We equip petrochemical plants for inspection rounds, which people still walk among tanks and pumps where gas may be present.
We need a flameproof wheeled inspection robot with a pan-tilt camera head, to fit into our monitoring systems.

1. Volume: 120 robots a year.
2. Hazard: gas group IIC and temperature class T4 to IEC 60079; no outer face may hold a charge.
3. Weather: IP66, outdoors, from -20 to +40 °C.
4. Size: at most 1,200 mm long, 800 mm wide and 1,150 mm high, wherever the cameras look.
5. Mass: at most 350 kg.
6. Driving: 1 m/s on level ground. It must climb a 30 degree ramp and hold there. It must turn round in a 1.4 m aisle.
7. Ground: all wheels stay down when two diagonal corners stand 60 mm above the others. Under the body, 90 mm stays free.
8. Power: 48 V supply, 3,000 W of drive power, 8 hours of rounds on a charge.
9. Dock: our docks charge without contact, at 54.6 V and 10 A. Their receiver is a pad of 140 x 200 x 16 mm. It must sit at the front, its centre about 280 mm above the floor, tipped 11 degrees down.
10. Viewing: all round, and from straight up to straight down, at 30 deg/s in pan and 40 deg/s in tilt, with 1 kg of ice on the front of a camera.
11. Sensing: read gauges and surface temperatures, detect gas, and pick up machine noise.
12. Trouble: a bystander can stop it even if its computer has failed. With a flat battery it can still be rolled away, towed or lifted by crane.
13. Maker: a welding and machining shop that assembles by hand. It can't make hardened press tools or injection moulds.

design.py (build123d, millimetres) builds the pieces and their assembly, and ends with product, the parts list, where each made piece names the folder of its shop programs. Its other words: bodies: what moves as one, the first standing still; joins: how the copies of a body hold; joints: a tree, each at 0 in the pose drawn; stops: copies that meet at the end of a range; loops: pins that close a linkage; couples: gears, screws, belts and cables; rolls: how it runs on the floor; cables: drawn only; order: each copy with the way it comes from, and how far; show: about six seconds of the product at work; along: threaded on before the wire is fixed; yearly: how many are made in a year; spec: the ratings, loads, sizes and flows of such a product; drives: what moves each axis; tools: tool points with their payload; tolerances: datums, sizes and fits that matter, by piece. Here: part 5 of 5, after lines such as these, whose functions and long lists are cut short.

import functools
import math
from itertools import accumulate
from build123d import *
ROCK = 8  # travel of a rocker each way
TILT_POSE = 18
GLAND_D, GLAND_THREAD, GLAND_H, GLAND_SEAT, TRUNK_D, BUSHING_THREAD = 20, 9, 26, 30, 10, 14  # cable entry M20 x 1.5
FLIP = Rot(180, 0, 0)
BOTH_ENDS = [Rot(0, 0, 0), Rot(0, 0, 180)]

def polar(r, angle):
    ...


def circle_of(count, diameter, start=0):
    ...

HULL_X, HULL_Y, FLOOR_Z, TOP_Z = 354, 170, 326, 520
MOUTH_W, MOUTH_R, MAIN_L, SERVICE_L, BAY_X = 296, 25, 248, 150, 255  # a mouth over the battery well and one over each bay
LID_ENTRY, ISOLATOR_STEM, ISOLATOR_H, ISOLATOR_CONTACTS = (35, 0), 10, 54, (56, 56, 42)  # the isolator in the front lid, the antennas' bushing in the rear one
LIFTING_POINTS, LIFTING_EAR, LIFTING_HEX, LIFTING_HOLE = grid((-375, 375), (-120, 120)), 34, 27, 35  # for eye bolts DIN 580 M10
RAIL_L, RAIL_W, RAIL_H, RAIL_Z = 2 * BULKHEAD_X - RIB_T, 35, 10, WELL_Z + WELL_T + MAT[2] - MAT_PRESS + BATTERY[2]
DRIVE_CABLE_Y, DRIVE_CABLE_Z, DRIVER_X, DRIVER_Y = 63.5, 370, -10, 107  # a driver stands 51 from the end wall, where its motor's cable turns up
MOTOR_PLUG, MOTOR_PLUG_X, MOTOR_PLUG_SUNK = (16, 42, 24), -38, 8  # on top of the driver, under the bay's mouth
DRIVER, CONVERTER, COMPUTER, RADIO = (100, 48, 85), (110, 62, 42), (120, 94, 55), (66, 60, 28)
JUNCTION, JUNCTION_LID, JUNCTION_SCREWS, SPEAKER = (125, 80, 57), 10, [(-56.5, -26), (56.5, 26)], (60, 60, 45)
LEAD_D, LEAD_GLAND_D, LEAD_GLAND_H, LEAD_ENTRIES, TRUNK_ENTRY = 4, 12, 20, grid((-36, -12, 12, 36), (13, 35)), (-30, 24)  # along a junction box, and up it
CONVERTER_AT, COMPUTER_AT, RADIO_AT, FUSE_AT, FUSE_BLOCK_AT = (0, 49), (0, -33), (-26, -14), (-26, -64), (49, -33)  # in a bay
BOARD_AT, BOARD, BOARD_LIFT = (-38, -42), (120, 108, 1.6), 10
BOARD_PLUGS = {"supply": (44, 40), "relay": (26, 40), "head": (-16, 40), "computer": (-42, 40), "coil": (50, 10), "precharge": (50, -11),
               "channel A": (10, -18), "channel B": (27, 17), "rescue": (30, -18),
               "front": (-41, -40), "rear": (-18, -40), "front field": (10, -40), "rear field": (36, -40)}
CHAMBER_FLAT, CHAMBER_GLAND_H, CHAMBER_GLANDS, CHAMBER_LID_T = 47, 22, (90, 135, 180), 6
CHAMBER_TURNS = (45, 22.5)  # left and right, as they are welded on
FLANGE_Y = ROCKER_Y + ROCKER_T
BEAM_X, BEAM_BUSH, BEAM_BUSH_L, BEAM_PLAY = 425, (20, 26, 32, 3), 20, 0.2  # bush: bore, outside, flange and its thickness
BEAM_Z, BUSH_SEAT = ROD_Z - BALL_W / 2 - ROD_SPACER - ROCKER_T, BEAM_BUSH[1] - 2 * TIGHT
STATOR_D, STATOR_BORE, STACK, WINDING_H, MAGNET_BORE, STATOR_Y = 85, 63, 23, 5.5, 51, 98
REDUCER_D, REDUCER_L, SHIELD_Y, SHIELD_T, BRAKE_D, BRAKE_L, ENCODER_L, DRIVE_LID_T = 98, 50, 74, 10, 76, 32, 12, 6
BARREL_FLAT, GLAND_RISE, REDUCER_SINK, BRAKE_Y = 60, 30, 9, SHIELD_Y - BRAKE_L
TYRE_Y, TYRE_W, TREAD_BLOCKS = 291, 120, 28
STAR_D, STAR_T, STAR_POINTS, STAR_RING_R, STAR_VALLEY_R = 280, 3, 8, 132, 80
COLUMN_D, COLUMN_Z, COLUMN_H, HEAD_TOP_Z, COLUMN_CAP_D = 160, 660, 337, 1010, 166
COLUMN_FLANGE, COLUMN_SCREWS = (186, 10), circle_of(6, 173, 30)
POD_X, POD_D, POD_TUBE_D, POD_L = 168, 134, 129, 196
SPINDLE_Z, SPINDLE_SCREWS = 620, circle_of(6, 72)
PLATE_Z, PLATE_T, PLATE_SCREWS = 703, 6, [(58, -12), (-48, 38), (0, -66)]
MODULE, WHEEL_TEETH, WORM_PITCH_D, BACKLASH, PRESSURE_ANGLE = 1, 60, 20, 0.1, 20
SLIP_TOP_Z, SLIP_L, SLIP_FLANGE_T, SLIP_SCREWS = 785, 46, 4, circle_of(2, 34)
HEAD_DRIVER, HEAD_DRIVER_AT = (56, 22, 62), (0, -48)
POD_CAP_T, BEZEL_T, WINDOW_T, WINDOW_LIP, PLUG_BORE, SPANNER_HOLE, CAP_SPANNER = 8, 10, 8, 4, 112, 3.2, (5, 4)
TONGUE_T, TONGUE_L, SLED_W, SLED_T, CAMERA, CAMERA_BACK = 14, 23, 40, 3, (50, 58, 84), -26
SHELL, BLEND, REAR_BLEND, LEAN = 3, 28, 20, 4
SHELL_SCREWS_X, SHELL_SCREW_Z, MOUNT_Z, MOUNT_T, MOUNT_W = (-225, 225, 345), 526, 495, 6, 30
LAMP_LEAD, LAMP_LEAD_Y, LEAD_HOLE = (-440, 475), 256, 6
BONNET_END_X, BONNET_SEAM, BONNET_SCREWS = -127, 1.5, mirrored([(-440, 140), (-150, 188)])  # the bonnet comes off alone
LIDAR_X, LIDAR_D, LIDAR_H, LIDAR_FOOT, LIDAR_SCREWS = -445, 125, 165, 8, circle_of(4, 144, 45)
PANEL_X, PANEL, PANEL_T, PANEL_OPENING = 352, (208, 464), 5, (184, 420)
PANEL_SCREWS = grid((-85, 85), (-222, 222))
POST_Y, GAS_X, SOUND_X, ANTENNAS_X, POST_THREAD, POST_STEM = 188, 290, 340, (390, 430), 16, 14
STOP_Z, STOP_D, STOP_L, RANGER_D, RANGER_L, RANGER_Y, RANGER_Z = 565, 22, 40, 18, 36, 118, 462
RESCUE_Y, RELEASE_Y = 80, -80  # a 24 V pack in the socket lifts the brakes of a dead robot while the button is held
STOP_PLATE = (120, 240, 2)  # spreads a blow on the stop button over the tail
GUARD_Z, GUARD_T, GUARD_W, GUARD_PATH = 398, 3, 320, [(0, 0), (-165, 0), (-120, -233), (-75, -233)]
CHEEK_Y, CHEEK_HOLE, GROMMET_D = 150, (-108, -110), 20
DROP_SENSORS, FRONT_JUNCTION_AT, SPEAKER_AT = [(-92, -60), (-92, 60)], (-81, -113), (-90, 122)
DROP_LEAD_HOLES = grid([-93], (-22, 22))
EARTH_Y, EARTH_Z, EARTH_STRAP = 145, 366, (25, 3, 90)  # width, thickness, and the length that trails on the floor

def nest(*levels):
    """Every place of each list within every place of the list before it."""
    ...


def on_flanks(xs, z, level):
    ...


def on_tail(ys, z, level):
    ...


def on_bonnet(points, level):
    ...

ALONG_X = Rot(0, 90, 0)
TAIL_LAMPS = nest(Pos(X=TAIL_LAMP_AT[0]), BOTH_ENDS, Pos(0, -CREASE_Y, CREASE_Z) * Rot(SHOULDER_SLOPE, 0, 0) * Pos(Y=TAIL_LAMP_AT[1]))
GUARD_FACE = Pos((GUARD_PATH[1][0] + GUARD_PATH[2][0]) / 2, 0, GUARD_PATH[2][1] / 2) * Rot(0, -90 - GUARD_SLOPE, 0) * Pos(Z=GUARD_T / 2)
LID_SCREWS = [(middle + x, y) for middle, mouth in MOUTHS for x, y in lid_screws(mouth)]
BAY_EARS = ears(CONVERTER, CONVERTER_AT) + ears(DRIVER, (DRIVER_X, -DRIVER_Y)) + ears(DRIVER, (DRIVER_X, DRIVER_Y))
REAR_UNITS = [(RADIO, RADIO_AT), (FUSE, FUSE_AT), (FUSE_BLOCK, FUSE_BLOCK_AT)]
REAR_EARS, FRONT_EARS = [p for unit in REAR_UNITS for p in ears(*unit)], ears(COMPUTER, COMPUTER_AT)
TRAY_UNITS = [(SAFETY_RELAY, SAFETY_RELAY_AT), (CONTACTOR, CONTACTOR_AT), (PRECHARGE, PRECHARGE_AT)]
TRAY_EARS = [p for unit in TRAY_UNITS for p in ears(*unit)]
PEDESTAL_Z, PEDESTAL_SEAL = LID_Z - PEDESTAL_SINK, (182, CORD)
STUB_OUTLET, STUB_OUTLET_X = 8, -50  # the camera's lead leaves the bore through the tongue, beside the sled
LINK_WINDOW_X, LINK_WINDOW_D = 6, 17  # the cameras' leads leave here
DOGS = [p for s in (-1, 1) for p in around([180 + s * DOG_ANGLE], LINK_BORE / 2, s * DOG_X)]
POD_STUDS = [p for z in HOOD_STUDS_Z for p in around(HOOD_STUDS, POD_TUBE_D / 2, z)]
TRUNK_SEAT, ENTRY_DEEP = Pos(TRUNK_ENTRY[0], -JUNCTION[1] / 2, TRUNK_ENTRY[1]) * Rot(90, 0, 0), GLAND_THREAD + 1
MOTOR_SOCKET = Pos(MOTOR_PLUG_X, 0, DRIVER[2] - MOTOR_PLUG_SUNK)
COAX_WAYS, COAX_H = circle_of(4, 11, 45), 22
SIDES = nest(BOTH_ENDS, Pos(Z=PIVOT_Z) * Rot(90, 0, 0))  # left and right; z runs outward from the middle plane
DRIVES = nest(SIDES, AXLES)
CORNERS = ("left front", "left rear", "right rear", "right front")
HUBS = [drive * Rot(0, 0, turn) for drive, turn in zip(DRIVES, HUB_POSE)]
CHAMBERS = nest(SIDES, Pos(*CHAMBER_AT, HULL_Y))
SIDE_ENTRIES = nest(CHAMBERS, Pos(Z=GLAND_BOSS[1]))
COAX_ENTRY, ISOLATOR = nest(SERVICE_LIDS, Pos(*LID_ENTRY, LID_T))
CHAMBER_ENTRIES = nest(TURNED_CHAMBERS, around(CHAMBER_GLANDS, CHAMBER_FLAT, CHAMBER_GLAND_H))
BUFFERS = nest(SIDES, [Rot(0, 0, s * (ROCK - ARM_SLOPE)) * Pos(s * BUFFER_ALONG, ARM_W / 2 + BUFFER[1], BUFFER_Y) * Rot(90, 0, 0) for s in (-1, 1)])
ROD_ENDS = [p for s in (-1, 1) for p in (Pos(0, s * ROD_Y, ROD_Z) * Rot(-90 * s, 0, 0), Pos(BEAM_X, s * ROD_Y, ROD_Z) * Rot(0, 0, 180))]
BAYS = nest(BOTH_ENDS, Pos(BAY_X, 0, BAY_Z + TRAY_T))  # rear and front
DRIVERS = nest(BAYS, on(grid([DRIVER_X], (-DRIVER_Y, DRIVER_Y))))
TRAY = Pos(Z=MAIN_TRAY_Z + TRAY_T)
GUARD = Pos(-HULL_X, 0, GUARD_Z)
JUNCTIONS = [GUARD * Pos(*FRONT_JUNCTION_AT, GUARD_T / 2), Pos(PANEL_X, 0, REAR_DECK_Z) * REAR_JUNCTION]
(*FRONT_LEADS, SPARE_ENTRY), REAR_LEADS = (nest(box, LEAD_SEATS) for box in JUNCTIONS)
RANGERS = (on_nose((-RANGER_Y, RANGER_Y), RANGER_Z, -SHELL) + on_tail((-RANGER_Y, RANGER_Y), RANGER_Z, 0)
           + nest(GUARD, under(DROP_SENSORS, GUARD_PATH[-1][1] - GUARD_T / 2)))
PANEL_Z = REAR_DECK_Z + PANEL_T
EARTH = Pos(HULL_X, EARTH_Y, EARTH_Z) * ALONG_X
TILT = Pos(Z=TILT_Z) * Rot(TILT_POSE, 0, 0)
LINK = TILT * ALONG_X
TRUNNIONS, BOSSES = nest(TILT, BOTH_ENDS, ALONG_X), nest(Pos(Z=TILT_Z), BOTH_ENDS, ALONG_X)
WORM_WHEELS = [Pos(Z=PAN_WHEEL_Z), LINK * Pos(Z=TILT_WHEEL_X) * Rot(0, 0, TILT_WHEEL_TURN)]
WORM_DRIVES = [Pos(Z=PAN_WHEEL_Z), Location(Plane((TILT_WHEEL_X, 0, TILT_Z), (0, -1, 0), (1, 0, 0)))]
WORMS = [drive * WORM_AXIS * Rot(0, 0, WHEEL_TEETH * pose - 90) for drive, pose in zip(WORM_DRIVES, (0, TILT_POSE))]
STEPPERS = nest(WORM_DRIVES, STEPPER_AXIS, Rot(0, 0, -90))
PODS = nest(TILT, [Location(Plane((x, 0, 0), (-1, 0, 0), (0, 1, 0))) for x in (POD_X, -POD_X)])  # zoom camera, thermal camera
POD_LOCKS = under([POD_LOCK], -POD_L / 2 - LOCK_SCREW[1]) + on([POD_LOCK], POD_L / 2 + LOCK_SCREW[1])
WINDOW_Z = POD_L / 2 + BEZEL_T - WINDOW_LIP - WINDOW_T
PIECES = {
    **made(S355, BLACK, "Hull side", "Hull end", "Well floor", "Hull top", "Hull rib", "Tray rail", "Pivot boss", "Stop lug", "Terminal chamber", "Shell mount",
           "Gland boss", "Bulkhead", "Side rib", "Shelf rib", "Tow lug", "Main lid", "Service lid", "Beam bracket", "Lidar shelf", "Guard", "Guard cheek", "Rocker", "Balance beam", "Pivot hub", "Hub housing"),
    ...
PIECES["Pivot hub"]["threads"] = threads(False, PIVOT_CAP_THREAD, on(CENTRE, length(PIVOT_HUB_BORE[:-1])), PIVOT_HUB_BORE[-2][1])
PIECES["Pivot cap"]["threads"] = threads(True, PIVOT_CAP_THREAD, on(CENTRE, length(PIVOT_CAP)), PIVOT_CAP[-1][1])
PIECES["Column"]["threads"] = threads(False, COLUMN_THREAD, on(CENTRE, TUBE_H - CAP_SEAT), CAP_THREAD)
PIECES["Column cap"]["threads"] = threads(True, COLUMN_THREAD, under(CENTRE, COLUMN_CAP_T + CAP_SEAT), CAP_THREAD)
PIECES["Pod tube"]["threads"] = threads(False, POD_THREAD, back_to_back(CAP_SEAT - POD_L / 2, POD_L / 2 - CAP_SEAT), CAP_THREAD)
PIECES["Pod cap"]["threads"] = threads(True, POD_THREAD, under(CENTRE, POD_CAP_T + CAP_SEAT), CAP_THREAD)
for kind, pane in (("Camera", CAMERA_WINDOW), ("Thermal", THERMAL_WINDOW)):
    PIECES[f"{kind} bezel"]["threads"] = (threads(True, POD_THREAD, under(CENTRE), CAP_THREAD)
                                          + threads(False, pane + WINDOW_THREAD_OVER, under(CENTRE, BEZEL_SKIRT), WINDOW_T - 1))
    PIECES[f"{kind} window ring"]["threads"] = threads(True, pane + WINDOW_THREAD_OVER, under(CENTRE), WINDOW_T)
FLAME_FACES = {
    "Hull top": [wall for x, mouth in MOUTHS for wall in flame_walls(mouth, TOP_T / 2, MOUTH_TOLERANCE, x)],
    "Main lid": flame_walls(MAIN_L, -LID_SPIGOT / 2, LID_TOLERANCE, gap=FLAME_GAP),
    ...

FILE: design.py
# ================================================================ bodies, joints and joins
def nth(k, *names):
    """The copies that belong to the k-th sub-assembly; (name, n) where each has n of them."""
    counted = [name if isinstance(name, tuple) else (name, 1) for name in names]
    return [f"{name}-{k * n + i + 1}" for name, n in counted for i in range(n)]


def toward(place, way=(0, 0, 1)):
    return (place * Pos(*way)).position - place.position


def hinge(name, base, place, moves=None, **more):
    return {"name": name, "type": "hinge", "on": base, "moves": moves or name, "at": place.position, "axis": toward(place), **more}


def joined(how, piece, others):
    return [[other, piece, how] for other in others]


BODIES = {"hull": [], "balance beam": ["Balance beam-1", "Beam bush-1"]}
JOINTS = [hinge("balance beam", "hull", Pos(BEAM_X, 0, BEAM_Z), holds_by="load")]
JOINS, LOOPS, STOPS, COUPLES, MOTORS = [], [], [], [], []
BALL_PARTS = ("Rod end ball", "Rod end spacer", "Rod end screw")

for k, side in enumerate(("left", "right")):
    BODIES[f"{side} rocker"] = nth(k, "Rocker", "Pivot hub", ("Pivot hub screw", 6), ("Pivot bearing outer ring", 2), "Pivot seal", "Pivot cap", "Pivot cap ring",
                                   "Side cover", "Cover stud") + nth(2 * k, *BALL_PARTS)
    BODIES[f"{side} tie rod"] = nth(k, "Tie rod", ("Rod end", 2), ("Rod end nut", 2))
    BODIES["balance beam"] += nth(2 * k + 1, *BALL_PARTS)
    JOINTS += [hinge(f"{side} rocker", "hull", SIDES[k] * Pos(Z=FLANGE_Y), range=[-ROCK, ROCK], holds_by="load"),
               hinge(f"{side} tie rod", f"{side} rocker", ROD_ENDS[2 * k], type="ball")]
    LOOPS.append({"between": [f"{side} tie rod", "balance beam"], "type": "ball", "at": ROD_ENDS[2 * k + 1].position, "axis": [0, 0, 1]})
    STOPS += [{"joint": f"{side} rocker", "at": end, "between": [f"Rocker-{k + 1}", buffer]} for end, buffer in zip((-ROCK, ROCK), nth(k, ("Buffer", 2)))]
    JOINS += joined("press", f"Pivot hub-{k + 1}", nth(k, ("Pivot bearing outer ring", 2), "Pivot seal"))
    JOINS += joined("press", f"Pivot stub-{k + 1}", nth(k, ("Pivot bearing inner ring", 2)))
    JOINS += joined("glue", f"Pivot cap-{k + 1}", nth(k, "Side cover")) + joined("weld", f"Side cover-{k + 1}", nth(k, "Cover stud"))  # by capacitor discharge
    # MAG fillet welds
    JOINS += joined("weld", f"Hull side-{k + 1}", nth(0, ("Hull end", 2), ("Bulkhead", 2), "Well floor", "Hull top") + nth(0, ("Shell mount", 6))[k::2]
                    + nth(k, "Side rib", "Pivot boss", ("Stop lug", 2), "Terminal chamber", "Tray rail") + nth(4 + k, "Gland boss"))
    JOINS += joined("weld", f"Bulkhead-{k + 1}", nth(0, "Hull top", ("Tray rail", 2)))
    JOINS += joined("weld", f"Hull end-{k + 1}", nth(0, "Well floor", "Hull top") + nth(k, "Hull rib", "Bulkhead", ("Tray stud", 4), ("Gland boss", 2)))
    JOINS += joined("weld", f"Guard cheek-{k + 1}", ["Guard-1", "Hull end-2"])

for k, corner in enumerate(CORNERS):
    carrier = f"{corner.split()[0]} rocker"
    BODIES[carrier] += nth(k, "Hub housing", ("Drive screw", 6), ("Hub bearing outer ring", 2), "Hub seal", "Reducer case", ("Reducer screw", 4), "Housing ring",
                           "Motor barrel", ("Barrel screw", 4), "Motor stator", ("Rotor bearing outer ring", 2), "Bearing spring", "End shield", ("Shield screw", 3), "Brake body",
                           ("Brake screw", 3), "Encoder reader", ("Encoder screw", 2), "Drive lid", "Drive lid ring", ("Drive lid screw", 4)) + nth(10 + k, "Cable gland")
    BODIES[f"{corner} wheel"] = nth(k, "Hub shaft", ("Hub bearing inner ring", 2), "Hub nut", ("Hub key", 2), "Reducer carrier", "Wheel", "Tyre", "Tyre valve", "Bead ring",
                                    "Rim seal", ("Bead ring screw", STAR_POINTS), ("Wheel washer", 4), ("Wheel bolt", 4), "Star face", "Cap washer", "Centre cap", "Centre screw")
    BODIES[f"{corner} rotor"] = nth(k, "Rotor shaft", "Motor rotor", "Rotor key", "Brake key", ("Rotor bearing inner ring", 2), "Reducer sun", "Brake disc", "Encoder ring")
    JOINTS += [hinge(f"{corner} wheel", carrier, DRIVES[k] * Pos(Z=TYRE_Y)), hinge(f"{corner} rotor", carrier, DRIVES[k] * Pos(Z=STATOR_Y))]
    COUPLES.append({"follows": f"{corner} rotor", "drive": f"{corner} wheel", "ratio": 70, "between": nth(k, "Reducer sun", "Reducer carrier"), "unit": True})
    # The brakes, 2 N m x 70, hold it on 30 degrees and slip before it would tip over its nose.
    MOTORS.append({"joint": f"{corner} wheel", "by": nth(k, "Motor stator", "Motor rotor"), "rated": 150, "peak": 240, "speed": 294, "brake": True})
    JOINS += joined("press", f"Hub housing-{k + 1}", nth(k, ("Hub bearing outer ring", 2), "Hub seal"))
    JOINS += joined("press", f"Hub shaft-{k + 1}", nth(k, ("Hub bearing inner ring", 2)))
    JOINS += joined("press", f"Rotor shaft-{k + 1}", nth(k, ("Rotor bearing inner ring", 2)))
    JOINS += joined("glue", f"Rotor shaft-{k + 1}", nth(k, "Motor rotor", "Encoder ring"))
    JOINS += joined("press", f"Motor barrel-{k + 1}", nth(2 * k + 1, "Rotor bearing outer ring"))
    JOINS += [[*nth(k, "Motor stator", "Motor barrel"), "glue"], [*nth(k, "Tyre", "Wheel"), "press"]]  # the air drives the beads onto their seats

BODIES["column"] = nth(0, "Column", "Column flange", "Pan sleeve", "Pan seal", "Pan bearing outer ring", "Upper pan bearing outer ring", "Motor plate", ("Motor plate screw", 3),
                       "Tilt post", "Post shim", ("Post screw", 2), ("Worm bracket", 2), ("Bracket screw", 4), ("Bracket dowel", 2), ("Worm bearing outer ring", 4), ("Stepper", 2),
                       ("Stepper screw", 8), ("Belt", 2), ("Home switch", 2), ("Home switch screw", 2), "Slip ring arm", ("Arm screw", 2), "Slip ring case",
                       ("Slip ring screw", 2), "Head driver", ("Head driver screw", 2), "Column cap", "Column cap ring", "Column ring", ("Column screw", len(COLUMN_SCREWS)),
                       ("Tilt boss", 2), ("Tilt stop pin", 4), ("Tilt bearing outer ring", 2), ("Tilt seal", 2)) + nth(4, "Cover lock screw")
BODIES["pods"] = nth(0, "Tilt link", "Link circlip", ("Link set screw", 2), ("Tilt dog", 2), ("Tilt stub", 2), ("Stub key", 2), ("Tilt bearing inner ring", 2), ("Pod tube", 2),
                     ("Pod cap", 2), ("Pod ring", 4), ("Cover lock screw", 4), "Camera bezel", "Thermal bezel", "Camera window", "Thermal window", "Camera window ring",
                     "Thermal window ring", "Window grille", ("Grille screw", 3), ("Camera sled", 2), ("Sled screw", 4), "Zoom camera", "Thermal camera", ("Camera screw", 4),
                     "Fill light", "Lens collar", ("Sun hood", 2), ("Hood standoff", 8), ("Hood screw", 8)) + nth(1, "Worm wheel", "Worm wheel key", "Home magnet")
JOINTS += [hinge("pan", "hull", Pos(Z=COLUMN_Z), "column", range=[-180, 180]), hinge("tilt", "column", LINK, "pods", range=[-90 - TILT_POSE, 90 - TILT_POSE])]

for k, (axis, ratio, speed) in enumerate((("pan", -WHEEL_TEETH, 30), ("tilt", WHEEL_TEETH, 40))):
    BODIES[f"{axis} worm"] = nth(k, "Worm", ("Worm bearing inner ring", 2), ("Worm circlip", 2), "Worm pulley", "Pulley set screw")
    BODIES[f"{axis} rotor"] = nth(k, "Stepper rotor", "Stepper pulley") + nth(2 + k, "Pulley set screw")
    JOINTS += [hinge(f"{axis} worm", "column", WORMS[k]), hinge(f"{axis} rotor", "column", STEPPERS[k])]
    COUPLES += [{"follows": f"{axis} worm", "drive": axis, "ratio": ratio, "between": nth(k, "Worm", "Worm wheel")},
                {"follows": f"{axis} rotor", "drive": f"{axis} worm", "between": nth(k, "Stepper pulley", "Worm pulley"), "belt": f"Belt-{k + 1}"}]
    # 0.35 N m running (0.55 holding) x 60 x 0.38; the worm locks itself
    MOTORS.append({"joint": axis, "by": nth(k, "Stepper", "Stepper rotor"), "rated": 8, "peak": 12, "speed": speed, "brake": False})
    JOINS += joined("press", f"Worm bracket-{k + 1}", nth(k, ("Worm bearing outer ring", 2), "Bracket dowel")) + joined("press", f"Worm-{k + 1}", nth(k, ("Worm bearing inner ring", 2)))
    JOINS += joined("press", f"Tilt boss-{k + 1}", nth(k, "Tilt bearing outer ring", "Tilt seal", ("Tilt stop pin", 2))) + joined("press", "Tilt link-1", nth(k, "Tilt dog"))
    JOINS += joined("weld", f"Pod tube-{k + 1}", nth(k, ("Hood standoff", 4)))
    JOINS += [[*nth(k, "Home magnet", "Worm wheel"), "glue"], [f"Tilt boss-{k + 1}", "Column-1", "weld"], [*nth(k, "Tilt stub", "Pod tube"), "weld"]]  # TIG

JOINS += [
    *joined("weld", "Hull end-1", nth(0, "Beam bracket", "Earth stud", "Tow lug")),
    *joined("weld", "Hull end-2", nth(0, "Lidar shelf", "Guard", "Shelf rib")), ["Shelf rib-1", "Lidar shelf-1", "weld"], ["Column flange-1", "Column-1", "weld"],
    *joined("press", "Pan sleeve-1", nth(0, "Pan bearing outer ring", "Upper pan bearing outer ring", "Pan seal")),
    *joined("snap", "Guard-1", nth(0, ("Grommet", 2))), ["Grommet-3", "Guard cheek-1", "snap"], ["Lens collar-1", "Fill light-1", "glue"],
    ["Beam bush-1", "Balance beam-1", "press"], ["Slip ring hub-1", "Pan spindle-1", "glue"], ["Fill light-1", "Zoom camera-1", "glue"],
    ["Camera window-1", "Camera bezel-1", "glue"], ["Thermal window-1", "Thermal bezel-1", "glue"], ["Battery mat-1", "Well floor-1", "glue"],
    *joined("glue", "Deck-1", nth(0, "Front cowl", ("Arch trim", 2), ("Bonnet nut", 4))), *joined("press", "Pedestal-1", nth(0, ("Pedestal dowel", 4))),
    *joined("glue", "Nose-1", nth(0, "Left lamp lens", "Right lamp lens", "Left light strip", "Right light strip")),
    *joined("glue", "Rear cowl-1", nth(0, ("Tail lamp bezel", 2), ("Tail lamp", 2), ("Shell spacer", 2), "Stop plate")),
]


# ================================================================ order of assembly
X, Y, Z = Vector(1, 0, 0), Vector(0, 1, 0), Vector(0, 0, 1)


def put(copies, way=None, travel=400):
    """The way is the direction that they come from, or a list of moves from their place outward."""
    copies = [copies] if isinstance(copies, str) else copies
    return [{"put": copies, **({} if way is None else {"path": way} if isinstance(way, list) else {"from": way, "travel": travel})}]


def each(copies, ways, travel=400):
    """One step a copy; ways is one direction for all, or each copy's place."""
    ways = [ways] * len(copies) if isinstance(ways, Vector) else [toward(p) for p in ways]
    return [step for copy, way in zip(copies, ways) for step in put(copy, way, travel)]


def aside(name, way, *steps, travel=400):
    """A group that is built aside and then put in."""
    return [{"group": name, "steps": [s for step in steps for s in step]}, *put(f"@{name}", way, travel)]


def bearing(name, k):
    return nth(k, f"{name} bearing outer ring", f"{name} bearing inner ring")


def hull_steps():
    mounts = nth(0, ("Shell mount", 6))
    return [*put("Well floor-1"), *put("Hull end-1", X), *put("Hull end-2", -X), *put(nth(0, ("Hull rib", 2)), -Z), *put(nth(0, ("Bulkhead", 2), ("Tray stud", 8)), Z),
            *each(nth(0, ("Hull side", 2)), SIDES), *put(nth(0, ("Tray rail", 2)), Z), *each(nth(0, ("Side rib", 2)), SIDES), *each(nth(0, ("Pivot boss", 2)), SIDES),
            *each(nth(2, ("Gland boss", 2)), SIDES), *each(nth(0, ("Terminal chamber", 2)), SIDES),
            *put(nth(0, ("Stop lug", 2)) + mounts[::2], -Y), *put(nth(1, ("Stop lug", 2)) + mounts[1::2], Y), *put("Hull top-1", Z),
            *put(nth(0, "Beam bracket", "Earth stud", "Tow lug", ("Gland boss", 2)), X), *put(["Lidar shelf-1", *nth(1, ("Gland boss", 2))], -X), *put("Shelf rib-1", -Z),
            *aside("guard", -X, put("Guard-1"), put("Guard cheek-1", -Y), put("Guard cheek-2", Y)),
            *put(nth(0, ("Grommet", 2)), Z, 60), *put("Grommet-3", -Y), *put(nth(0, ("Front lifting post", 2), ("Rear lifting post", 2)), Z),
            *[step for k, (_, y) in enumerate(LIFTING_POINTS) for step in put(nth(k, "Lifting post bolt"), [Z * -60, Y * 3 * y])],
            *each(nth(0, ("Line bushing", 2)), SIDES), *put(nth(0, ("Cable gland", 2)), X), *put(nth(1, ("Cable gland", 2)), [X * -25, Z * -300]),
            *[step for k, entry in enumerate(CHAMBER_ENTRIES) for step in put(nth(4 + k, "Cable gland"), [toward(entry) * 14, toward(SIDES[k // 3]) * 200])],
            *each(nth(0, ("Buffer", 4)), BUFFERS), *each(nth(0, "Earth strap", "Earth washer", "Earth nut"), X),
            *aside("beam", [Z * 15, X * 300], put("Balance beam-1"), put("Beam bush-1", -Z)), *each(nth(0, "Beam pin", "Beam screw"), Z)]


def rocker_steps(k):
    out = toward(SIDES[k])
    cups, cones = nth(k, ("Pivot bearing outer ring", 2)), nth(k, ("Pivot bearing inner ring", 2))
    ends = [aside(f"rod end {n + 1}", way, put(nth(n, "Rod end", "Rod end ball")), put(nth(n, "Rod end nut"), -way)) for n, way in ((2 * k, -X), (2 * k + 1, X))]
    return [*aside(f"chamber lid {k + 1}", out, put(nth(k, "Chamber lid")), put(nth(k, "Chamber ring"), -out)), *put(nth(k, ("Chamber screw", 4)), out),
            *put(nth(k, "Pivot stub"), out), *put(nth(k, ("Pivot stub screw", 6)), out),
            *aside(f"rocker {k + 1}", out, put(nth(k, "Pivot hub")), put(cups[1], out), each([cups[0], cones[0], *nth(k, "Pivot seal", "Rocker")], -out),
                   put(nth(k, ("Pivot hub screw", 6)), out)),
            *each([cones[1], *nth(k, "Pivot nut")], out), *each(nth(k, ("Rod end spacer", 2)), ROD_ENDS[2 * k:]),
            *aside(f"tie rod {k + 1}", [out * 25, X * 500], put(nth(k, "Tie rod")), *ends), *each(nth(k, ("Rod end screw", 2)), ROD_ENDS[2 * k:])]


def drive_steps(k):
    out, across = toward(DRIVES[k]), toward(DRIVES[k], X)
    cups, cones = nth(k, ("Hub bearing outer ring", 2)), nth(k, ("Hub bearing inner ring", 2))
    rotor = aside(f"rotor {k + 1}", -out, put(nth(k, "Rotor shaft")), put(nth(k, "Motor rotor"), out), put(bearing("Rotor", 2 * k), -out),
                  put(bearing("Rotor", 2 * k + 1), out), put(nth(k, "Rotor key", "Brake key"), across))
    motor = aside(f"motor {k + 1}", -out, put(nth(k, "Motor barrel")), put(nth(k, "Motor stator"), -out), rotor,
                  *[put(nth(k, *names), -out) for names in (["Bearing spring"], ["End shield"], [("Shield screw", 3)], ["Brake body", "Brake disc"], [("Brake screw", 3)],
                                                            ["Encoder reader", "Encoder ring"], [("Encoder screw", 2)])],
                  put(nth(10 + k, "Cable gland"), across),  # with its cable, which is joined to the motor's leads while the lid is off
                  aside(f"drive lid {k + 1}", -out, put(nth(k, "Drive lid")), put(nth(k, "Drive lid ring"), out)), put(nth(k, ("Drive lid screw", 4)), -out))
    # The shaft stands on its flange, with the seal on its track, while the outer cone is pressed on. A split collar 3.5 thick under the flange
    # then drives the seal into the housing, and is drawn out sideways with the shaft lifted by 1.
    shaft = aside(f"hub shaft {k + 1}", out, put(nth(k, "Hub shaft")), each([*nth(k, "Hub seal"), cones[1]], -out))
    return [*aside(f"drive {k + 1}", out, put(nth(k, "Hub housing")), put(cups[0], -out), put(cups[1], out), shaft,
                   each([cones[0], *nth(k, "Hub nut", "Housing ring")], -out), each(nth(k, ("Hub key", 2)), nest(HUBS[k], BOTH_ENDS, ALONG_X)),
                   put(nth(k, "Reducer case", "Reducer sun", "Reducer carrier"), -out), put(nth(k, ("Reducer screw", 4)), -out), motor,
                   put(nth(k, ("Barrel screw", 4)), out)),
            *put(nth(k, ("Drive screw", 6)), out)]


def wheel_steps(k):
    out = toward(DRIVES[k])
    return [*aside(f"wheel {k + 1}", out, put(nth(k, "Wheel")), put(nth(k, "Tyre valve"), [toward(HUBS[k], X) * -20, out * -60]),
                   each(nth(k, "Tyre", "Rim seal", "Bead ring"), out), put(nth(k, ("Bead ring screw", STAR_POINTS)), out)),
            *put(nth(k, ("Wheel washer", 4)), out), *put(nth(k, ("Wheel bolt", 4)), out), *each(nth(k, "Star face", "Cap washer", "Centre cap", "Centre screw"), out)]


def junction_steps(k, way, glands):
    side = toward(JUNCTIONS[k], Y)
    return aside(f"junction box {k + 1}", way, put(nth(k, "Junction box")), put(glands, side), put(nth(k, "Trunk gland"), -side))


LEAD_GLANDS = nth(0, ("Lead gland", len(FRONT_LEADS + REAR_LEADS)))


def electrics_steps():
    rear, steps = len(BAY_EARS + REAR_EARS), []
    screws = nth(0, ("Bay unit screw", rear + len(BAY_EARS + FRONT_EARS)))
    bays = [(nth(0, "Converter 12 V", "Radio", "Main fuse", "Fuse block"), screws[:rear]), (nth(0, "Converter 24 V", "Computer"), screws[rear:])]
    for k, (units, their_screws) in enumerate(bays):
        steps += aside(f"bay {k + 1}", Z, put(nth(k, "Bay tray")), put(units + nth(k, ("Servo driver", 2)), Z), put(their_screws, Z)) + put(nth(k, ("Tray nut", 4)), Z)
    return [*steps, *each(nth(0, "Battery mat", "Battery", ("Battery strap", 2)), Z, 600), *put(nth(0, ("Rail screw", 4)), Z), *put(nth(0, ("Tray damper", 4)), Z),
            *aside("computer tray", Z, put("Computer tray-1"), put(nth(0, "Safety relay", "Contactor", "Precharge relay", ("Board standoff", 6)), Z),
                   put("Control board-1", Z), put(nth(0, ("Tray unit screw", len(TRAY_EARS)), ("Board screw", 6)), Z)),
            *put(nth(0, ("Damper nut", 4)), Z),
            *junction_steps(0, [Z * 10, Y * -300], [*LEAD_GLANDS[:len(FRONT_LEADS)], "Stopping plug-1"]), *put("Sounder-1", -X), *put(nth(0, ("Box screw", 4)), Z),
            *put(nth(2, ("Range sensor", 2)), -Z), *put(nth(2, ("Range sensor nut", 2)), [Z * 50, X * 40, Z * -120]),
            *put("Charging receiver-1", toward(GUARD_FACE)), *put(nth(0, ("Receiver screw", 4)), toward(GUARD_FACE)),
            *put(nth(0, ("Guard nut", 4)), [toward(GUARD_FACE) * -10, X * 105, Z * -300]), *put(nth(1, ("Guard nut", 4)), [Z * -100, X * 100, Z * -200]),
            *put("Lidar-1", Z), *put(nth(0, ("Lidar screw", 4)), Z)]


def lid_steps():
    """The drives are on. Each cable's loose cores have passed their gland, are drawn up out of the mouth, and get their plug there."""
    return [*put(nth(0, ("Motor plug", 4)), Z), *each(nth(0, "Main lid seal", ("Service lid seal", 2)), Z),
            *aside("rear lid", Z, put("Service lid-1"), put(["Coaxial bushing-1", "Lid handle-1"], Z), put(nth(0, ("Handle screw", 2)), Z)),
            *aside("front lid", Z, put("Service lid-2"), put("Lid handle-2", Z), put(["Isolator-1", *nth(1, ("Handle screw", 2))], Z), put("Isolator contacts-1", -Z)),
            *aside("main lid", Z, put("Main lid-1"), put(["Line bushing-3", *nth(1, ("Lid handle", 2))], Z), put(nth(1, ("Handle screw", 4)), Z)),
            *put(nth(0, ("Lid screw", len(LID_SCREWS))), Z), *put(nth(0, ("Hatch standoff", 2)), Z),
            *aside("pedestal", Z, put("Pedestal-1"), put(nth(0, "Pedestal seal", ("Pedestal dowel", 2)), -Z), put(nth(1, ("Pedestal dowel", 2)), Z))]


def worm_drive_steps(k):
    along, away, up = (toward(WORM_DRIVES[k], way) for way in (X, Y, Z))
    return [*aside(f"worm {k + 1}", away if k == 0 else up, put(nth(k, "Worm bracket")), put(nth(k, "Worm"), along), put(bearing("Worm", 2 * k), along),
                   put(bearing("Worm", 2 * k + 1), -along), put(nth(2 * k, "Worm circlip"), -along), put(nth(2 * k + 1, "Worm circlip"), along)),
            *put(nth(k, "Bracket dowel"), up), *put(nth(k, ("Bracket screw", 2)), up),
            *put(nth(k, "Stepper", "Stepper rotor"), -along), *put(nth(k, ("Stepper screw", 4)), along),
            *put(nth(k, "Worm pulley", "Stepper pulley"), along), *put(nth(k, "Pulley set screw") + nth(2 + k, "Pulley set screw"), -away),
            {"put": nth(k, "Belt"), "in_place": "wound"},  # the endless belt goes on with its pulleys
            *each(nth(k, "Home switch", "Home switch screw"), up)]


def pod_steps(k):
    """The empty pod is on the column, with its lead drawn through the stub."""
    kind, camera = (("Camera", "Zoom camera-1"), ("Thermal", "Thermal camera-1"))[k]
    ahead, outward = toward(PODS[k]), toward(TRUNNIONS[k])
    return [*aside(f"camera {k + 1}", -ahead, put(nth(k, "Camera sled")), put(camera, outward), put(nth(k, ("Camera screw", 2)), -outward)),
            *put(nth(k, ("Sled screw", 2)), -ahead), *([] if k else each(nth(0, "Fill light", "Lens collar"), ahead)),
            *aside(f"bezel {k + 1}", ahead, put(f"{kind} bezel-1"), each([f"{kind} window-1", f"{kind} window ring-1", *nth(2 * k + 1, "Pod ring")], -ahead),
                   put("Window grille-1", ahead) + put(nth(0, ("Grille screw", 3)), ahead) if k else []),
            *aside(f"pod cap {k + 1}", -ahead, put(nth(k, "Pod cap")), put(nth(2 * k, "Pod ring"), ahead)), *each(nth(k, ("Cover lock screw", 2)), nest(PODS[k], POD_LOCKS))]


def head_steps():
    pods = [aside(f"pod {k + 1}", toward(TRUNNIONS[k]), put(nth(k, "Pod tube")), put(nth(k, "Tilt stub"), -toward(TRUNNIONS[k])),
                  each(nth(k, ("Hood standoff", 4)), nest(PODS[k], POD_STUDS)), put(nth(k, "Sun hood"), toward(PODS[k], Y)),
                  each(nth(k, ("Hood screw", 4)), nest(PODS[k], POD_STUDS)), put(nth(k, "Stub key"), toward(TRUNNIONS[k], X))) for k in (0, 1)]
    bosses = [aside(f"boss {k + 1}", toward(boss), put(nth(k, "Tilt boss")), put(nth(k, ("Tilt stop pin", 2)), -toward(boss))) for k, boss in enumerate(BOSSES)]
    return [*aside("head", Z, put("Head foot-1"), put("Pedestal ring-1", -Z), aside("spindle", -Z, put("Pan spindle-1"), put("Spindle ring-1", Z), put("Line bushing-4", -Z)),
                   put(nth(0, ("Spindle screw", len(SPINDLE_SCREWS))), -Z),
                   aside("sleeve", Z, put("Pan sleeve-1"), put(bearing("Pan", 0), -Z), put("Pan seal-1", -Z), put(bearing("Upper pan", 0), Z), put("Column ring-1", Z)),
                   aside("motor plate", Z, put("Motor plate-1"), put("Post shim-1", Z), put(nth(0, "Tilt post", "Head driver"), Z), put(nth(0, ("Post screw", 2)), -Z),
                         put(nth(0, ("Head driver screw", 2)), Z)),
                   put(nth(0, ("Motor plate screw", 3)), Z), put("Worm wheel key-1", X), each(nth(0, "Worm wheel", "Home magnet", "Pan washer", "Pan nut"), Z), worm_drive_steps(0),
                   aside("slip ring", Z, put("Slip ring arm-1"), put(nth(0, "Slip ring case", "Slip ring hub"), -Z), put(nth(0, ("Slip ring screw", 2)), -Z)),
                   put(nth(0, ("Arm screw", 2)), -X), worm_drive_steps(1),
                   aside("column", Z, put("Column-1"), put("Column flange-1", -Z), *bosses, put(bearing("Tilt", 0), X), put(bearing("Tilt", 1), -X),
                         each(nth(0, ("Tilt seal", 2)), BOSSES)),
                   put(nth(0, ("Column screw", len(COLUMN_SCREWS))), Z),
                   aside("tilt link", Z, put("Tilt link-1"), put("Worm wheel key-2", toward(WORM_WHEELS[1], X)), each(["Worm wheel-2", "Home magnet-2", "Link circlip-1"], X),
                         each(nth(0, ("Tilt dog", 2)), nest(LINK, DOGS))),
                   *pods, put(nth(0, ("Link set screw", 2)), toward(TILT)), pod_steps(0), pod_steps(1),
                   aside("column cap", Z, put("Column cap-1"), put("Column cap ring-1", -Z)), put("Cover lock screw-5", Z)),
            *put(nth(0, ("Foot screw", 4)), Z)]


def shell_steps():
    ahead, astern, flanks = toward(RANGERS[0]), toward(RANGERS[2]), on_flanks(SHELL_SCREWS_X, SHELL_SCREW_Z, 0)
    bonnet = on_bonnet(BONNET_SCREWS, 0)
    return [*aside("nose", -X, put("Nose-1"), put(nth(0, ("Range sensor", 2)), ahead), put(nth(0, ("Range sensor nut", 2)), -ahead),
                   each(nth(0, "Left light strip", "Left lamp lens"), -Y), each(nth(0, "Right light strip", "Right lamp lens"), Y)),
            *put(nth(0, ("Nose sleeve", 2)), ahead), *put(nth(0, ("Nose screw", 2)), ahead),
            *aside("deck", Z, put("Deck-1"), each(nth(0, ("Bonnet nut", 4)), nest(bonnet, FLIP)), put("Front cowl-1", Z), each(nth(0, ("Arch trim", 2)), SIDES)),
            *put("Bonnet-1", Z), *each(nth(0, ("Bonnet screw", 4)), bonnet),
            *aside("tail", Z, put("Rear cowl-1"), put("Sensor panel-1", Z), put(nth(0, ("Panel screw", 4)), Z), put(nth(0, ("Panel washer", 4)), -Z),
                   put(nth(0, ("Gas probe", 2), ("Microphone", 2)), Z), *[put(nth(k, "Antenna base", "Antenna whip"), Z) for k in range(4)],
                   put(nth(0, ("Panel nut", 4), ("Post nut", 8)), -Z), put("Stop plate-1", -astern), junction_steps(1, -Z, LEAD_GLANDS[len(FRONT_LEADS):]),
                   put(nth(0, ("Panel box screw", 2)), -Z),
                   put(nth(1, ("Range sensor", 2)) + ["Stop button-1", "Release button-1", "Rescue socket-1"], astern),
                   put(nth(1, ("Range sensor nut", 2)) + ["Stop contacts-1", "Release contacts-1", "Rescue socket nut-1"], -astern),
                   each(nth(0, ("Tail lamp", 2), ("Tail lamp bezel", 2)), TAIL_LAMPS * 2), put(nth(0, ("Shell spacer", 2)), -Z)),
            *each(nth(0, ("Shell sleeve", 6), ("Shell screw", 6)), flanks * 2), *put("Hatch-1", Z), *put(nth(0, ("Hatch screw", 2), ("Blanking screw", 4)), Z),
            *[step for k, out in enumerate((-Y, Y))
              for step in aside(f"cover {k + 1}", out, put(nth(k, "Pivot cap")), put(nth(k, "Pivot cap ring"), -out),
                                aside(f"dish {k + 1}", out, put(nth(k, "Side cover")), put(nth(k, "Cover stud"), -out)))]]


ORDER = [*hull_steps(), *electrics_steps(), *rocker_steps(0), *rocker_steps(1), *[s for k in range(4) for s in drive_steps(k)], *lid_steps(), *shell_steps(),
         *head_steps(), *[s for k in range(4) for s in wheel_steps(k)]]


# ================================================================ cables
def run(d, *corners, body="hull", place=Location()):
    """Points of a cable that is laid from corner to corner with bends of more than three diameters."""
    corners = [(place * Pos(*corner)).position for corner in corners]
    ways = [(b - a).normalized() for a, b in zip(corners, corners[1:])]
    points = [[body, corners[0], ways[0]]]
    for corner, before, after in zip(corners[1:], ways, ways[1:]):
        leg = 3.2 * d * math.tan(math.radians(before.get_angle(after) / 2))
        points += [[body, corner - before * leg, before], [body, corner + after * leg, after]]
    return [*points, [body, corners[-1], ways[-1]]]


def cable(d, colour, *corners, loop_to=(), **where):
    return {"d": d, "finish": f"{colour} rubber", "through": [*run(d, *corners, **where), *loop_to]}


def across(z, a, b, *via):
    """From a up or down to the height z, across, and up or down to b."""
    a, b = Vector(a), Vector(b)
    return a, (a.X, a.Y, z), *[(x, y, z) for x, y in via], (b.X, b.Y, z), b


def socket(place, size):
    return lambda y=0, x=0: (place * Pos(size[0] / 2 - 10 + x, y, size[2] + 6)).position


def board(plug):
    return (TRAY * Pos(*BOARD_AT) * Pos(*BOARD_PLUGS[plug], BOARD_LIFT + BOARD[2])).position


def to_bushing(start, k, x, up, *via):
    """From a socket up to the height of a line bushing in the hull's side, and across to its inner end."""
    near, end = ((SIDE_ENTRIES[k] * Pos(x, up, -BUSHING_THREAD - back)).position for back in (26, 0))
    return (*across(end.Z, start, near, *via)[:-1], end)


def to_ranger(k):
    return [(RANGERS[k] * Pos(Z=-RANGER_L - back)).position for back in (14, 0)]


def from_chamber(k, gland, reach):
    """From the terminals in a chamber out through one of its glands."""
    angle = CHAMBER_GLANDS[gland] + CHAMBER_TURNS[k]
    return [(CHAMBERS[k] * Pos(*polar(r, angle), CHAMBER_GLAND_H)).position for r in (-7 / polar(1, angle)[0], reach)]


def from_box(entry, reach=LEAD_GLAND_H + 16):
    """From the terminals in a junction box out through one of its glands."""
    return [(entry * Pos(Z=z)).position for z in (-ENTRY_DEEP, reach)]


def to_isolator(start, y, z, *via):
    x = ISOLATOR.position.X + ISOLATOR_CONTACTS[0] / 2
    return (*across(z, start, (x + 20, y, z), *via)[:-1], (x, y, z))


def to_tail(y, depth, back=100):
    """Into the back of a unit in the tail, so far under the cowl's face."""
    return [on_tail([y], STOP_Z, -level)[0].position for level in (back, depth)]


def coax(k, z):
    return (COAX_ENTRY * Pos(*COAX_WAYS[k], z)).position


safety_relay, contactor, precharge = (socket(TRAY * Pos(*place), size) for size, place in TRAY_UNITS)
radio, fuse, fuses = (socket(BAYS[0] * Pos(*place), size) for size, place in REAR_UNITS)
computer = socket(BAYS[1] * Pos(*COMPUTER_AT), COMPUTER)
volts_12, volts_24 = (socket(bay * Pos(*CONVERTER_AT), CONVERTER) for bay in BAYS)
left_rear, right_rear, right_front, left_front = (socket(place, DRIVER) for place in DRIVERS)
FRONT_TRUNK, REAR_TRUNK = (from_box(box * TRUNK_SEAT, GLAND_H + reach)[::-1] for box, reach in zip(JUNCTIONS, (44, 36)))
CONTACTS_DEEP = SHELL + STOP_PLATE[2] + STOP_L
sounder, head_driver = socket(GUARD * Pos(*SPEAKER_AT, GUARD_T / 2), SPEAKER), socket(Pos(*HEAD_DRIVER_AT, PLATE_Z + PLATE_T), HEAD_DRIVER)
POLE_Z, STEM_Z, CEILING_Z = RAIL_Z + 7.5, PANEL_Z - POST_STEM, PEDESTAL_Z - BUSHING_THREAD
DATA_Z = RAIL_Z + 11  # the battery's data lead runs over the straps and under the damped tray
SLACK_X, SLACK_Y, SLACK_Z = 314, 146, 486  # where a motor's cable lies beside its driver
HEAD_LEADS = ("grey", "green", "green")

# Rails (all power cores have 150 C cross-linked insulation: in a hull at 70 C, 16 mm2 bears 115 A and 2 x 6 mm2 bear 55 A)
#   48 V, 80 A (130 A for seconds): battery - fuse 100 A - isolator - contactor's line side - line bus of the fuse block; return bus - battery. Single cores of 16 mm2.
#   48 V switched, 74 A (120 A for seconds): contactor - switched bus, 16 mm2; then 2 x 37 A: fuses 50 A - one driver of each bay, looped on to the other, 2 x 6 mm2.
#   48 V from the line bus: fuses 7.5 A - the two converters; charging receiver, 10 A - fuse 15 A. Each core under 16 mm2 starts at its own fuse, under the rear lid.
#   Precharge, 2.5 A for 0.1 s: line bus - fuse 1 A slow - relay and resistor - fuse 1 A slow - switched bus. The board has an output for the relay's coil: it drops the
#     relay once the contactor is in, or after 1 s if the drivers report under 90% of the battery's voltage.
#   24 V, 10 A: front converter - control board, whose resettable fuses feed the brakes (2 x 1.25 A), the coils, the head (2 A) and the outside units (0.7 A).
#   12 V, 15 A: rear converter - fuse 7.5 A - computer, which feeds the radio and the lidar with their Ethernet.
# Battery: its management board reports voltage, state of charge and cell temperatures on an RS-485 lead of its own to a serial port of the computer.
# Wheel motors (18.5 A, 30 A peak), brakes, encoders and thermistors: one servo driver each on the board's CAN bus, by a hybrid cable through two glands, whose screen
#   earths the rocker. Inside the hull its cores run on, loose in a sleeve, to the plug on top of the driver.
# Pan and tilt steppers (2 A), their encoders and home switches: head driver on RS-485. Cameras and fill light: 24 V, and an Ethernet link for each camera from a port
#   of its own on the computer. All pass the pedestal's two line bushings and the slip ring.
# Range sensors, lamps, sounder and gas probes, each flameproof or potted: board - line bushing - junction box. No circuit relies on intrinsic safety.
# Microphones: 24 V from the rear junction box; their sound goes on two screened pairs of its trunk, by the right line bushing, to the computer's line input.
# Antennas: four 50 ohm leads from the radio, by the coaxial bushing in the rear lid.
# Stop button: two of its contacts, by the right line bushing, hold the safety relay, which also watches the contactor's mirror contact. The relay's instant contact makes
#   the board ramp the wheels down. Its two delayed contacts each have their own cable and plug: channel A cuts the drivers' first torque-off input and the brakes' supply,
#   channel B the second input and the coils of contactor, precharge relay and brake relay. Either alone stops and brakes the robot; the board reads both and the brakes'
#   supply back, and doesn't restart if one stayed live. The computer stays live. There is no fan.
# Every start and stop is ramped at 0.5 m/s2 on a slope, so that it keeps its wheels down on 30 degrees.
# Rescue socket: right chamber - the stop button's third contact - release button, closed only while held - line bushing - rest contact of the board's brake relay.
# A bonding lead joins the sensor panel to the earth stud.
# Each cable but the red and black 16 mm2 leads has its return core in the same sheath; plugs other than the motors' and cable ties are not drawn
CABLES = [
    cable(8, "red", (114, -70, POLE_Z), *across(424, (170, -70, POLE_Z), fuse(-4))),
    cable(8, "black", (114, -50, POLE_Z), *across(424, (170, -50, POLE_Z), fuses(-15))),
    cable(4, "violet", (96, -40, DATA_Z), (96, 50, DATA_Z), *across(416, (-170, 50, DATA_Z), computer(38))),
    cable(8, "red", *to_isolator(fuse(4), -14, 484, (0, -50))),
    cable(8, "red", *to_isolator(contactor(13, -4), 14, 484, (-150, 32))),
    cable(8, "red", *across(482, contactor(-13, 2), fuses(-26), (170, -80))),
    cable(8, "red", *across(482, contactor(13, 4), fuses(-4))),
    cable(10, "orange", *across(464, fuses(38), right_rear(-14))),
    cable(10, "orange", *across(464, fuses(-38), left_front(14), (40, -110))),
    cable(10, "orange", *across(482, right_rear(14), left_rear(-14), (310, -40))),
    cable(10, "orange", *across(464, left_front(-14), right_front(14))),
    cable(6, "orange", *across(420, fuses(6, -4), volts_24(20), (140, -25), (0, -10))),
    cable(6, "orange", *across(410, fuses(26, -4), volts_12(-8, 4), (200, 20))),
    cable(6, "orange", *to_bushing(fuses(6, 4), 0, 4, -3, (-10, -120), (-240, -50))),
    cable(4, "orange", *across(454, fuses(26, 4), precharge(-6), (290, -10))),
    cable(6, "grey", *across(422, volts_12(8, 4), fuses(16, 4), (330, 10))),
    cable(6, "grey", *across(450, fuses(16, -4), computer(18), (150, 30))),
    cable(6, "grey", *across(430, volts_24(0), board("supply"), (-80, -30))),
    cable(4, "grey", *across(470, board("coil"), contactor(-4, -4))),
    cable(4, "grey", *across(456, board("precharge"), precharge(6))),
    cable(6, "grey", *across(442, board("relay"), safety_relay(10))),
    cable(5, "yellow", *across(440, board("channel A"), safety_relay(-2), (10, 30))),
    cable(4, "yellow", *across(436, board("channel B"), safety_relay(-13), (-20, 0))),
    cable(4, "grey", *across(472, safety_relay(-24), contactor(-4, 4), (50, -40))),
    cable(5, "yellow", *to_bushing(safety_relay(24), 1, 4, 4)),
    cable(5, "white", *to_bushing(board("rescue"), 1, -4, 4)),
    cable(4, "blue", *to_bushing(computer(-29), 1, 4, -4, (220, 80))),
    cable(4, "violet", *across(422, board("computer"), computer(6), (-120, 20))),
    cable(5, "violet", *across(450, board("front"), left_front(2, -4))),
    cable(5, "violet", *across(452, board("rear"), left_rear(0, -4), (190, -90))),
    cable(5, "violet", *across(458, left_front(-4, 4), right_front(0, 4), (-310, 30))),
    cable(5, "violet", *across(474, left_rear(12), right_rear(), (280, -20))),
    cable(6, "grey", *to_bushing(board("front field"), 0, 0, 4, (-170, -40))),
    cable(6, "grey", *to_bushing(board("rear field"), 1, -4, -4, (90, 50), (250, 70))),
    cable(5, "green", *across(426, computer(-36), radio(22), (0, 40))),
    cable(6, "green", *to_bushing(computer(30), 0, -4, -3, (-280, -70))),
    cable(5, "grey", *across(454, board("head"), (0, -4, CEILING_Z))),
    cable(5, "green", *across(444, computer(-8), (-4, 2, CEILING_Z))),
    cable(5, "green", *across(426, computer(-22), (4, 2, CEILING_Z))),
    *[cable(3, "black", *across(z, radio(y), coax(k, -BUSHING_THREAD))) for k, (y, z) in enumerate(((12, 402), (4, 464), (-4, 464), (-12, 412)))],
    *[cable(5, colour, *[(x, y, z) for x, z in ((7, PEDESTAL_Z + 20), (70, PEDESTAL_Z + 20), (70, SPINDLE_Z - 20), (7, SPINDLE_Z - 20))]) for colour, y in zip(HEAD_LEADS, (-10, 0, 10))],
    *[cable(5, colour, (x, y, SPINDLE_Z + BUSHING_THREAD), (x, y, SLIP_TOP_Z - SLIP_L)) for colour, (x, y) in zip(HEAD_LEADS, circle_of(3, 7))],

    cable(TRUNK_D, "black", *from_chamber(0, 0, 152), (LIDAR_X, -176, 548), (LIDAR_X, -LIDAR_D / 2, 548)),
    cable(TRUNK_D, "black", *from_chamber(0, 1, 90), (-410, -223, 424), *FRONT_TRUNK),
    cable(TRUNK_D, "black", *from_chamber(0, 2, 100), *[(CHEEK_HOLE[0] - HULL_X, y, GUARD_Z + CHEEK_HOLE[1]) for y in (-192, 0)], (GUARD * GUARD_FACE).position),
    cable(LEAD_D, "black", *from_box(FRONT_LEADS[0], 133), *across(465, (-471, 60, 0), sounder(-15))[1:]),
    cable(LEAD_D, "black", *from_box(FRONT_LEADS[1]), (-507, -37, 458), *to_ranger(0)),
    cable(LEAD_D, "black", *from_box(FRONT_LEADS[3]), (-507, 30, 458), *to_ranger(1)),
    *[cable(LEAD_D, "black", *way, *[(GUARD * Pos(*hole, z)).position for z in (GUARD_T / 2 + LEAD_ENTRIES[0][1], -130)], *to_ranger(k))
      for way, hole, k in zip((from_box(FRONT_LEADS[2])[:1], from_box(FRONT_LEADS[4])), DROP_LEAD_HOLES, (4, 5))],
    *[cable(LEAD_D, "black", *way, (way[1].X, way[1].Y, LAMP_LEAD[1]), *[(LAMP_LEAD[0], s * y, LAMP_LEAD[1]) for y in (180, LAMP_LEAD_Y)])
      for s, way in ((-1, from_box(FRONT_LEADS[5])), (1, from_box(FRONT_LEADS[6], 110)))],

    cable(TRUNK_D, "black", *from_chamber(1, 0, 110), (233, 120, 625), *REAR_TRUNK),
    cable(TRUNK_D, "black", *from_chamber(1, 1, 120), (395, 192, 540), (400, 60, 580), *to_tail(0, CONTACTS_DEEP)),
    cable(6, "black", *to_tail(-12, CONTACTS_DEEP, 70)[::-1], *to_tail(RELEASE_Y, CONTACTS_DEEP, 70)),
    cable(TRUNK_D, "black", *from_chamber(1, 2, 105), (395, 110, 460), *to_tail(RESCUE_Y, STOP_L)),
    *[cable(3, "black", *across(z, coax(k, COAX_H), (ANTENNAS_X[0], s * POST_Y, STEM_Z))) for k, s, z in ((1, 1, 568), (2, -1, 564))],
    *[cable(3, "black", *across(z, coax(k, COAX_H), (ANTENNAS_X[1], s * POST_Y, STEM_Z), (350, s * 140))) for k, s, z in ((0, 1, 564), (3, -1, 572))],
    *[cable(LEAD_D, "black", *from_box(REAR_LEADS[k]), (411, s * y, z), (x, s * POST_Y, z), (x, s * POST_Y, STEM_Z))
      for x, y, z, entries in ((SOUND_X, 150, 612, (0, 6)), (GAS_X, 140, 600, (1, 7))) for s, k in zip((-1, 1), entries)],
    *[cable(LEAD_D, "black", *from_box(REAR_LEADS[k], 48), (412, s * 215, 600), *[(lamp * Pos(Z=z)).position for z in (-40, 0)])
      for s, k, lamp in zip((-1, 1), (2, 4), TAIL_LAMPS)],
    *[cable(LEAD_D, "black", *from_box(REAR_LEADS[k], 48), (423, s * 44, 606), (380, s * 50, 585), (390, s * 62, 458), *to_ranger(n)) for s, k, n in ((-1, 3, 2), (1, 5, 3))],

    cable(4, "green", *across(630, Vector(PANEL_X, 0, PANEL_Z - 16) + PANEL_SCREWS[-1], (460, EARTH_Y, EARTH_Z)), (EARTH * Pos(Z=12)).position),

    cable(3, "grey", *across(796, (0, -3, SLIP_TOP_Z), head_driver(4, -4)), body="column"),
    cable(3, "black", head_driver(4, 4), (22, -44, 790), (32, -10, 783), (22, 19, 780), body="column"),
    cable(3, "black", *across(791, head_driver(0, 4), (30, -18, 801)), body="column"),
    cable(2, "grey", head_driver(-4, -4), (14, -52, 784), (-26, -28, 784), (-26, -10, 768), (-25, 16, 768), (-25, 16, 755), body="column"),
    cable(2, "grey", head_driver(-4, 4), (22, -52, 784), (50, -30, 790), (50, 36, 826), (30, 36, 846), (12, 25, 846), (0, 25, 846), body="column"),
    *[cable(3, "green", *across(797.5, (2 * s, 1.5, SLIP_TOP_Z), (LINK_WINDOW_X + 2 * s, 58, 900)), body="column",
            loop_to=run(3, (LINK_WINDOW_X + 2 * s, 0, 45), (LINK_WINDOW_X + 2 * s, 0, 0),
                        *[(s * (POD_X + x), y, 0) for x, y in ((STUB_OUTLET_X, 0), (STUB_OUTLET_X, -66), (0, -66), (0, CAMERA_BACK - 6))], body="pods", place=TILT)) for s in (-1, 1)],
    cable(2, "grey", (18, 22, 58), (18, 22, WINDOW_Z - 20), body="pods", place=PODS[0]),
]
for drive, corner, driver in zip(DRIVES, CORNERS, DRIVERS[-1:] + DRIVERS):
    inside = {"body": f"{corner.split()[0]} rocker", "place": drive * Pos(Z=DRIVE_CABLE_Y)}
    x, y = (math.copysign(1, v) for v in tuple(inside["place"].position)[:2])
    plug = (driver * MOTOR_SOCKET * Pos(Z=MOTOR_PLUG[2])).position
    CABLES += [cable(TRUNK_D, "black", plug, (plug.X, plug.Y, SLACK_Z), *[(x * out, y * SLACK_Y, SLACK_Z) for out in (BAY_X, SLACK_X)],
                     *[(x * out, y * DRIVER_Y, DRIVE_CABLE_Z) for out in (SLACK_X, HULL_X + GLAND_H + 10)],
                     loop_to=[["hull", (x * 448, y * (DRIVER_Y + DRIVE_CABLE_Y) / 2, 318), -Z],
                              *run(TRUNK_D, (BARREL_FLAT + GLAND_H + 10, 0, 0), (BARREL_FLAT, 0, 0), **inside)]),
               *[cable(2.4, colour, (BARREL_FLAT, v, 1.5), (47.5, v, 1.5), (47.5, v, 13), (38, v, 21), (38, v, STATOR_Y - WINDING_H - DRIVE_CABLE_Y), **inside)
                 for colour, v in (("brown", -2.5), ("black", 0), ("grey", 2.5))],
               cable(2.4, "white", (BARREL_FLAT, 1.5, -3), (BRAKE_D / 2, 1.5, -3), **inside),
               cable(2.4, "green", (BARREL_FLAT, -1.5, -1), (42, -1.5, -1), (42, -1.5, -28), (27, -1.5, -28), **inside)]

product = {
    "name": "Flameproof wheeled inspection robot",
    "yearly": 120,
    "pieces": PIECES,
    "tolerances": {piece: {"features": faces} for piece, faces in FLAME_FACES.items()},
    "bodies": BODIES,
    "joins": JOINS,
    "joints": JOINTS,
    "stops": STOPS,
    "loops": LOOPS,
    "couples": COUPLES,
    "drives": MOTORS,
    "tools": [{"on": "Camera bezel-1", "at": (PODS[0] * Pos(Z=POD_L / 2 + BEZEL_T)).position, "payload_kg": 1}],
    "rolls": {"along": [-1, 0, 0], "wheels": [[f"{corner} wheel", f"Tyre-{k + 1}"] for k, corner in enumerate(CORNERS)]},
    "cables": CABLES,
    "order": ORDER,
    "show": [{"move": {"pan": 90, "tilt": -TILT_POSE, "roll": 900}, "seconds": 2}, {"move": {"pan": 0, "tilt": 55}, "seconds": 1.5}, {"light": True, "seconds": 0.5},
             {"move": {"pan": 180, "tilt": -45}, "seconds": 2.5}, {"move": {"pan": 90, "tilt": -TILT_POSE, "roll": 1500}, "seconds": 1.5}],
    "spec": {"size": [1050, 700, 1010], "grams": 275000, "volts": 48, "watts": 3000, "ip": 66, "run_hours": 8, "hot": {"Battery-1": 40},
             "loads": [{"joint": motor["joint"], "newton_metres": motor["rated"]} for motor in MOTORS]},
}
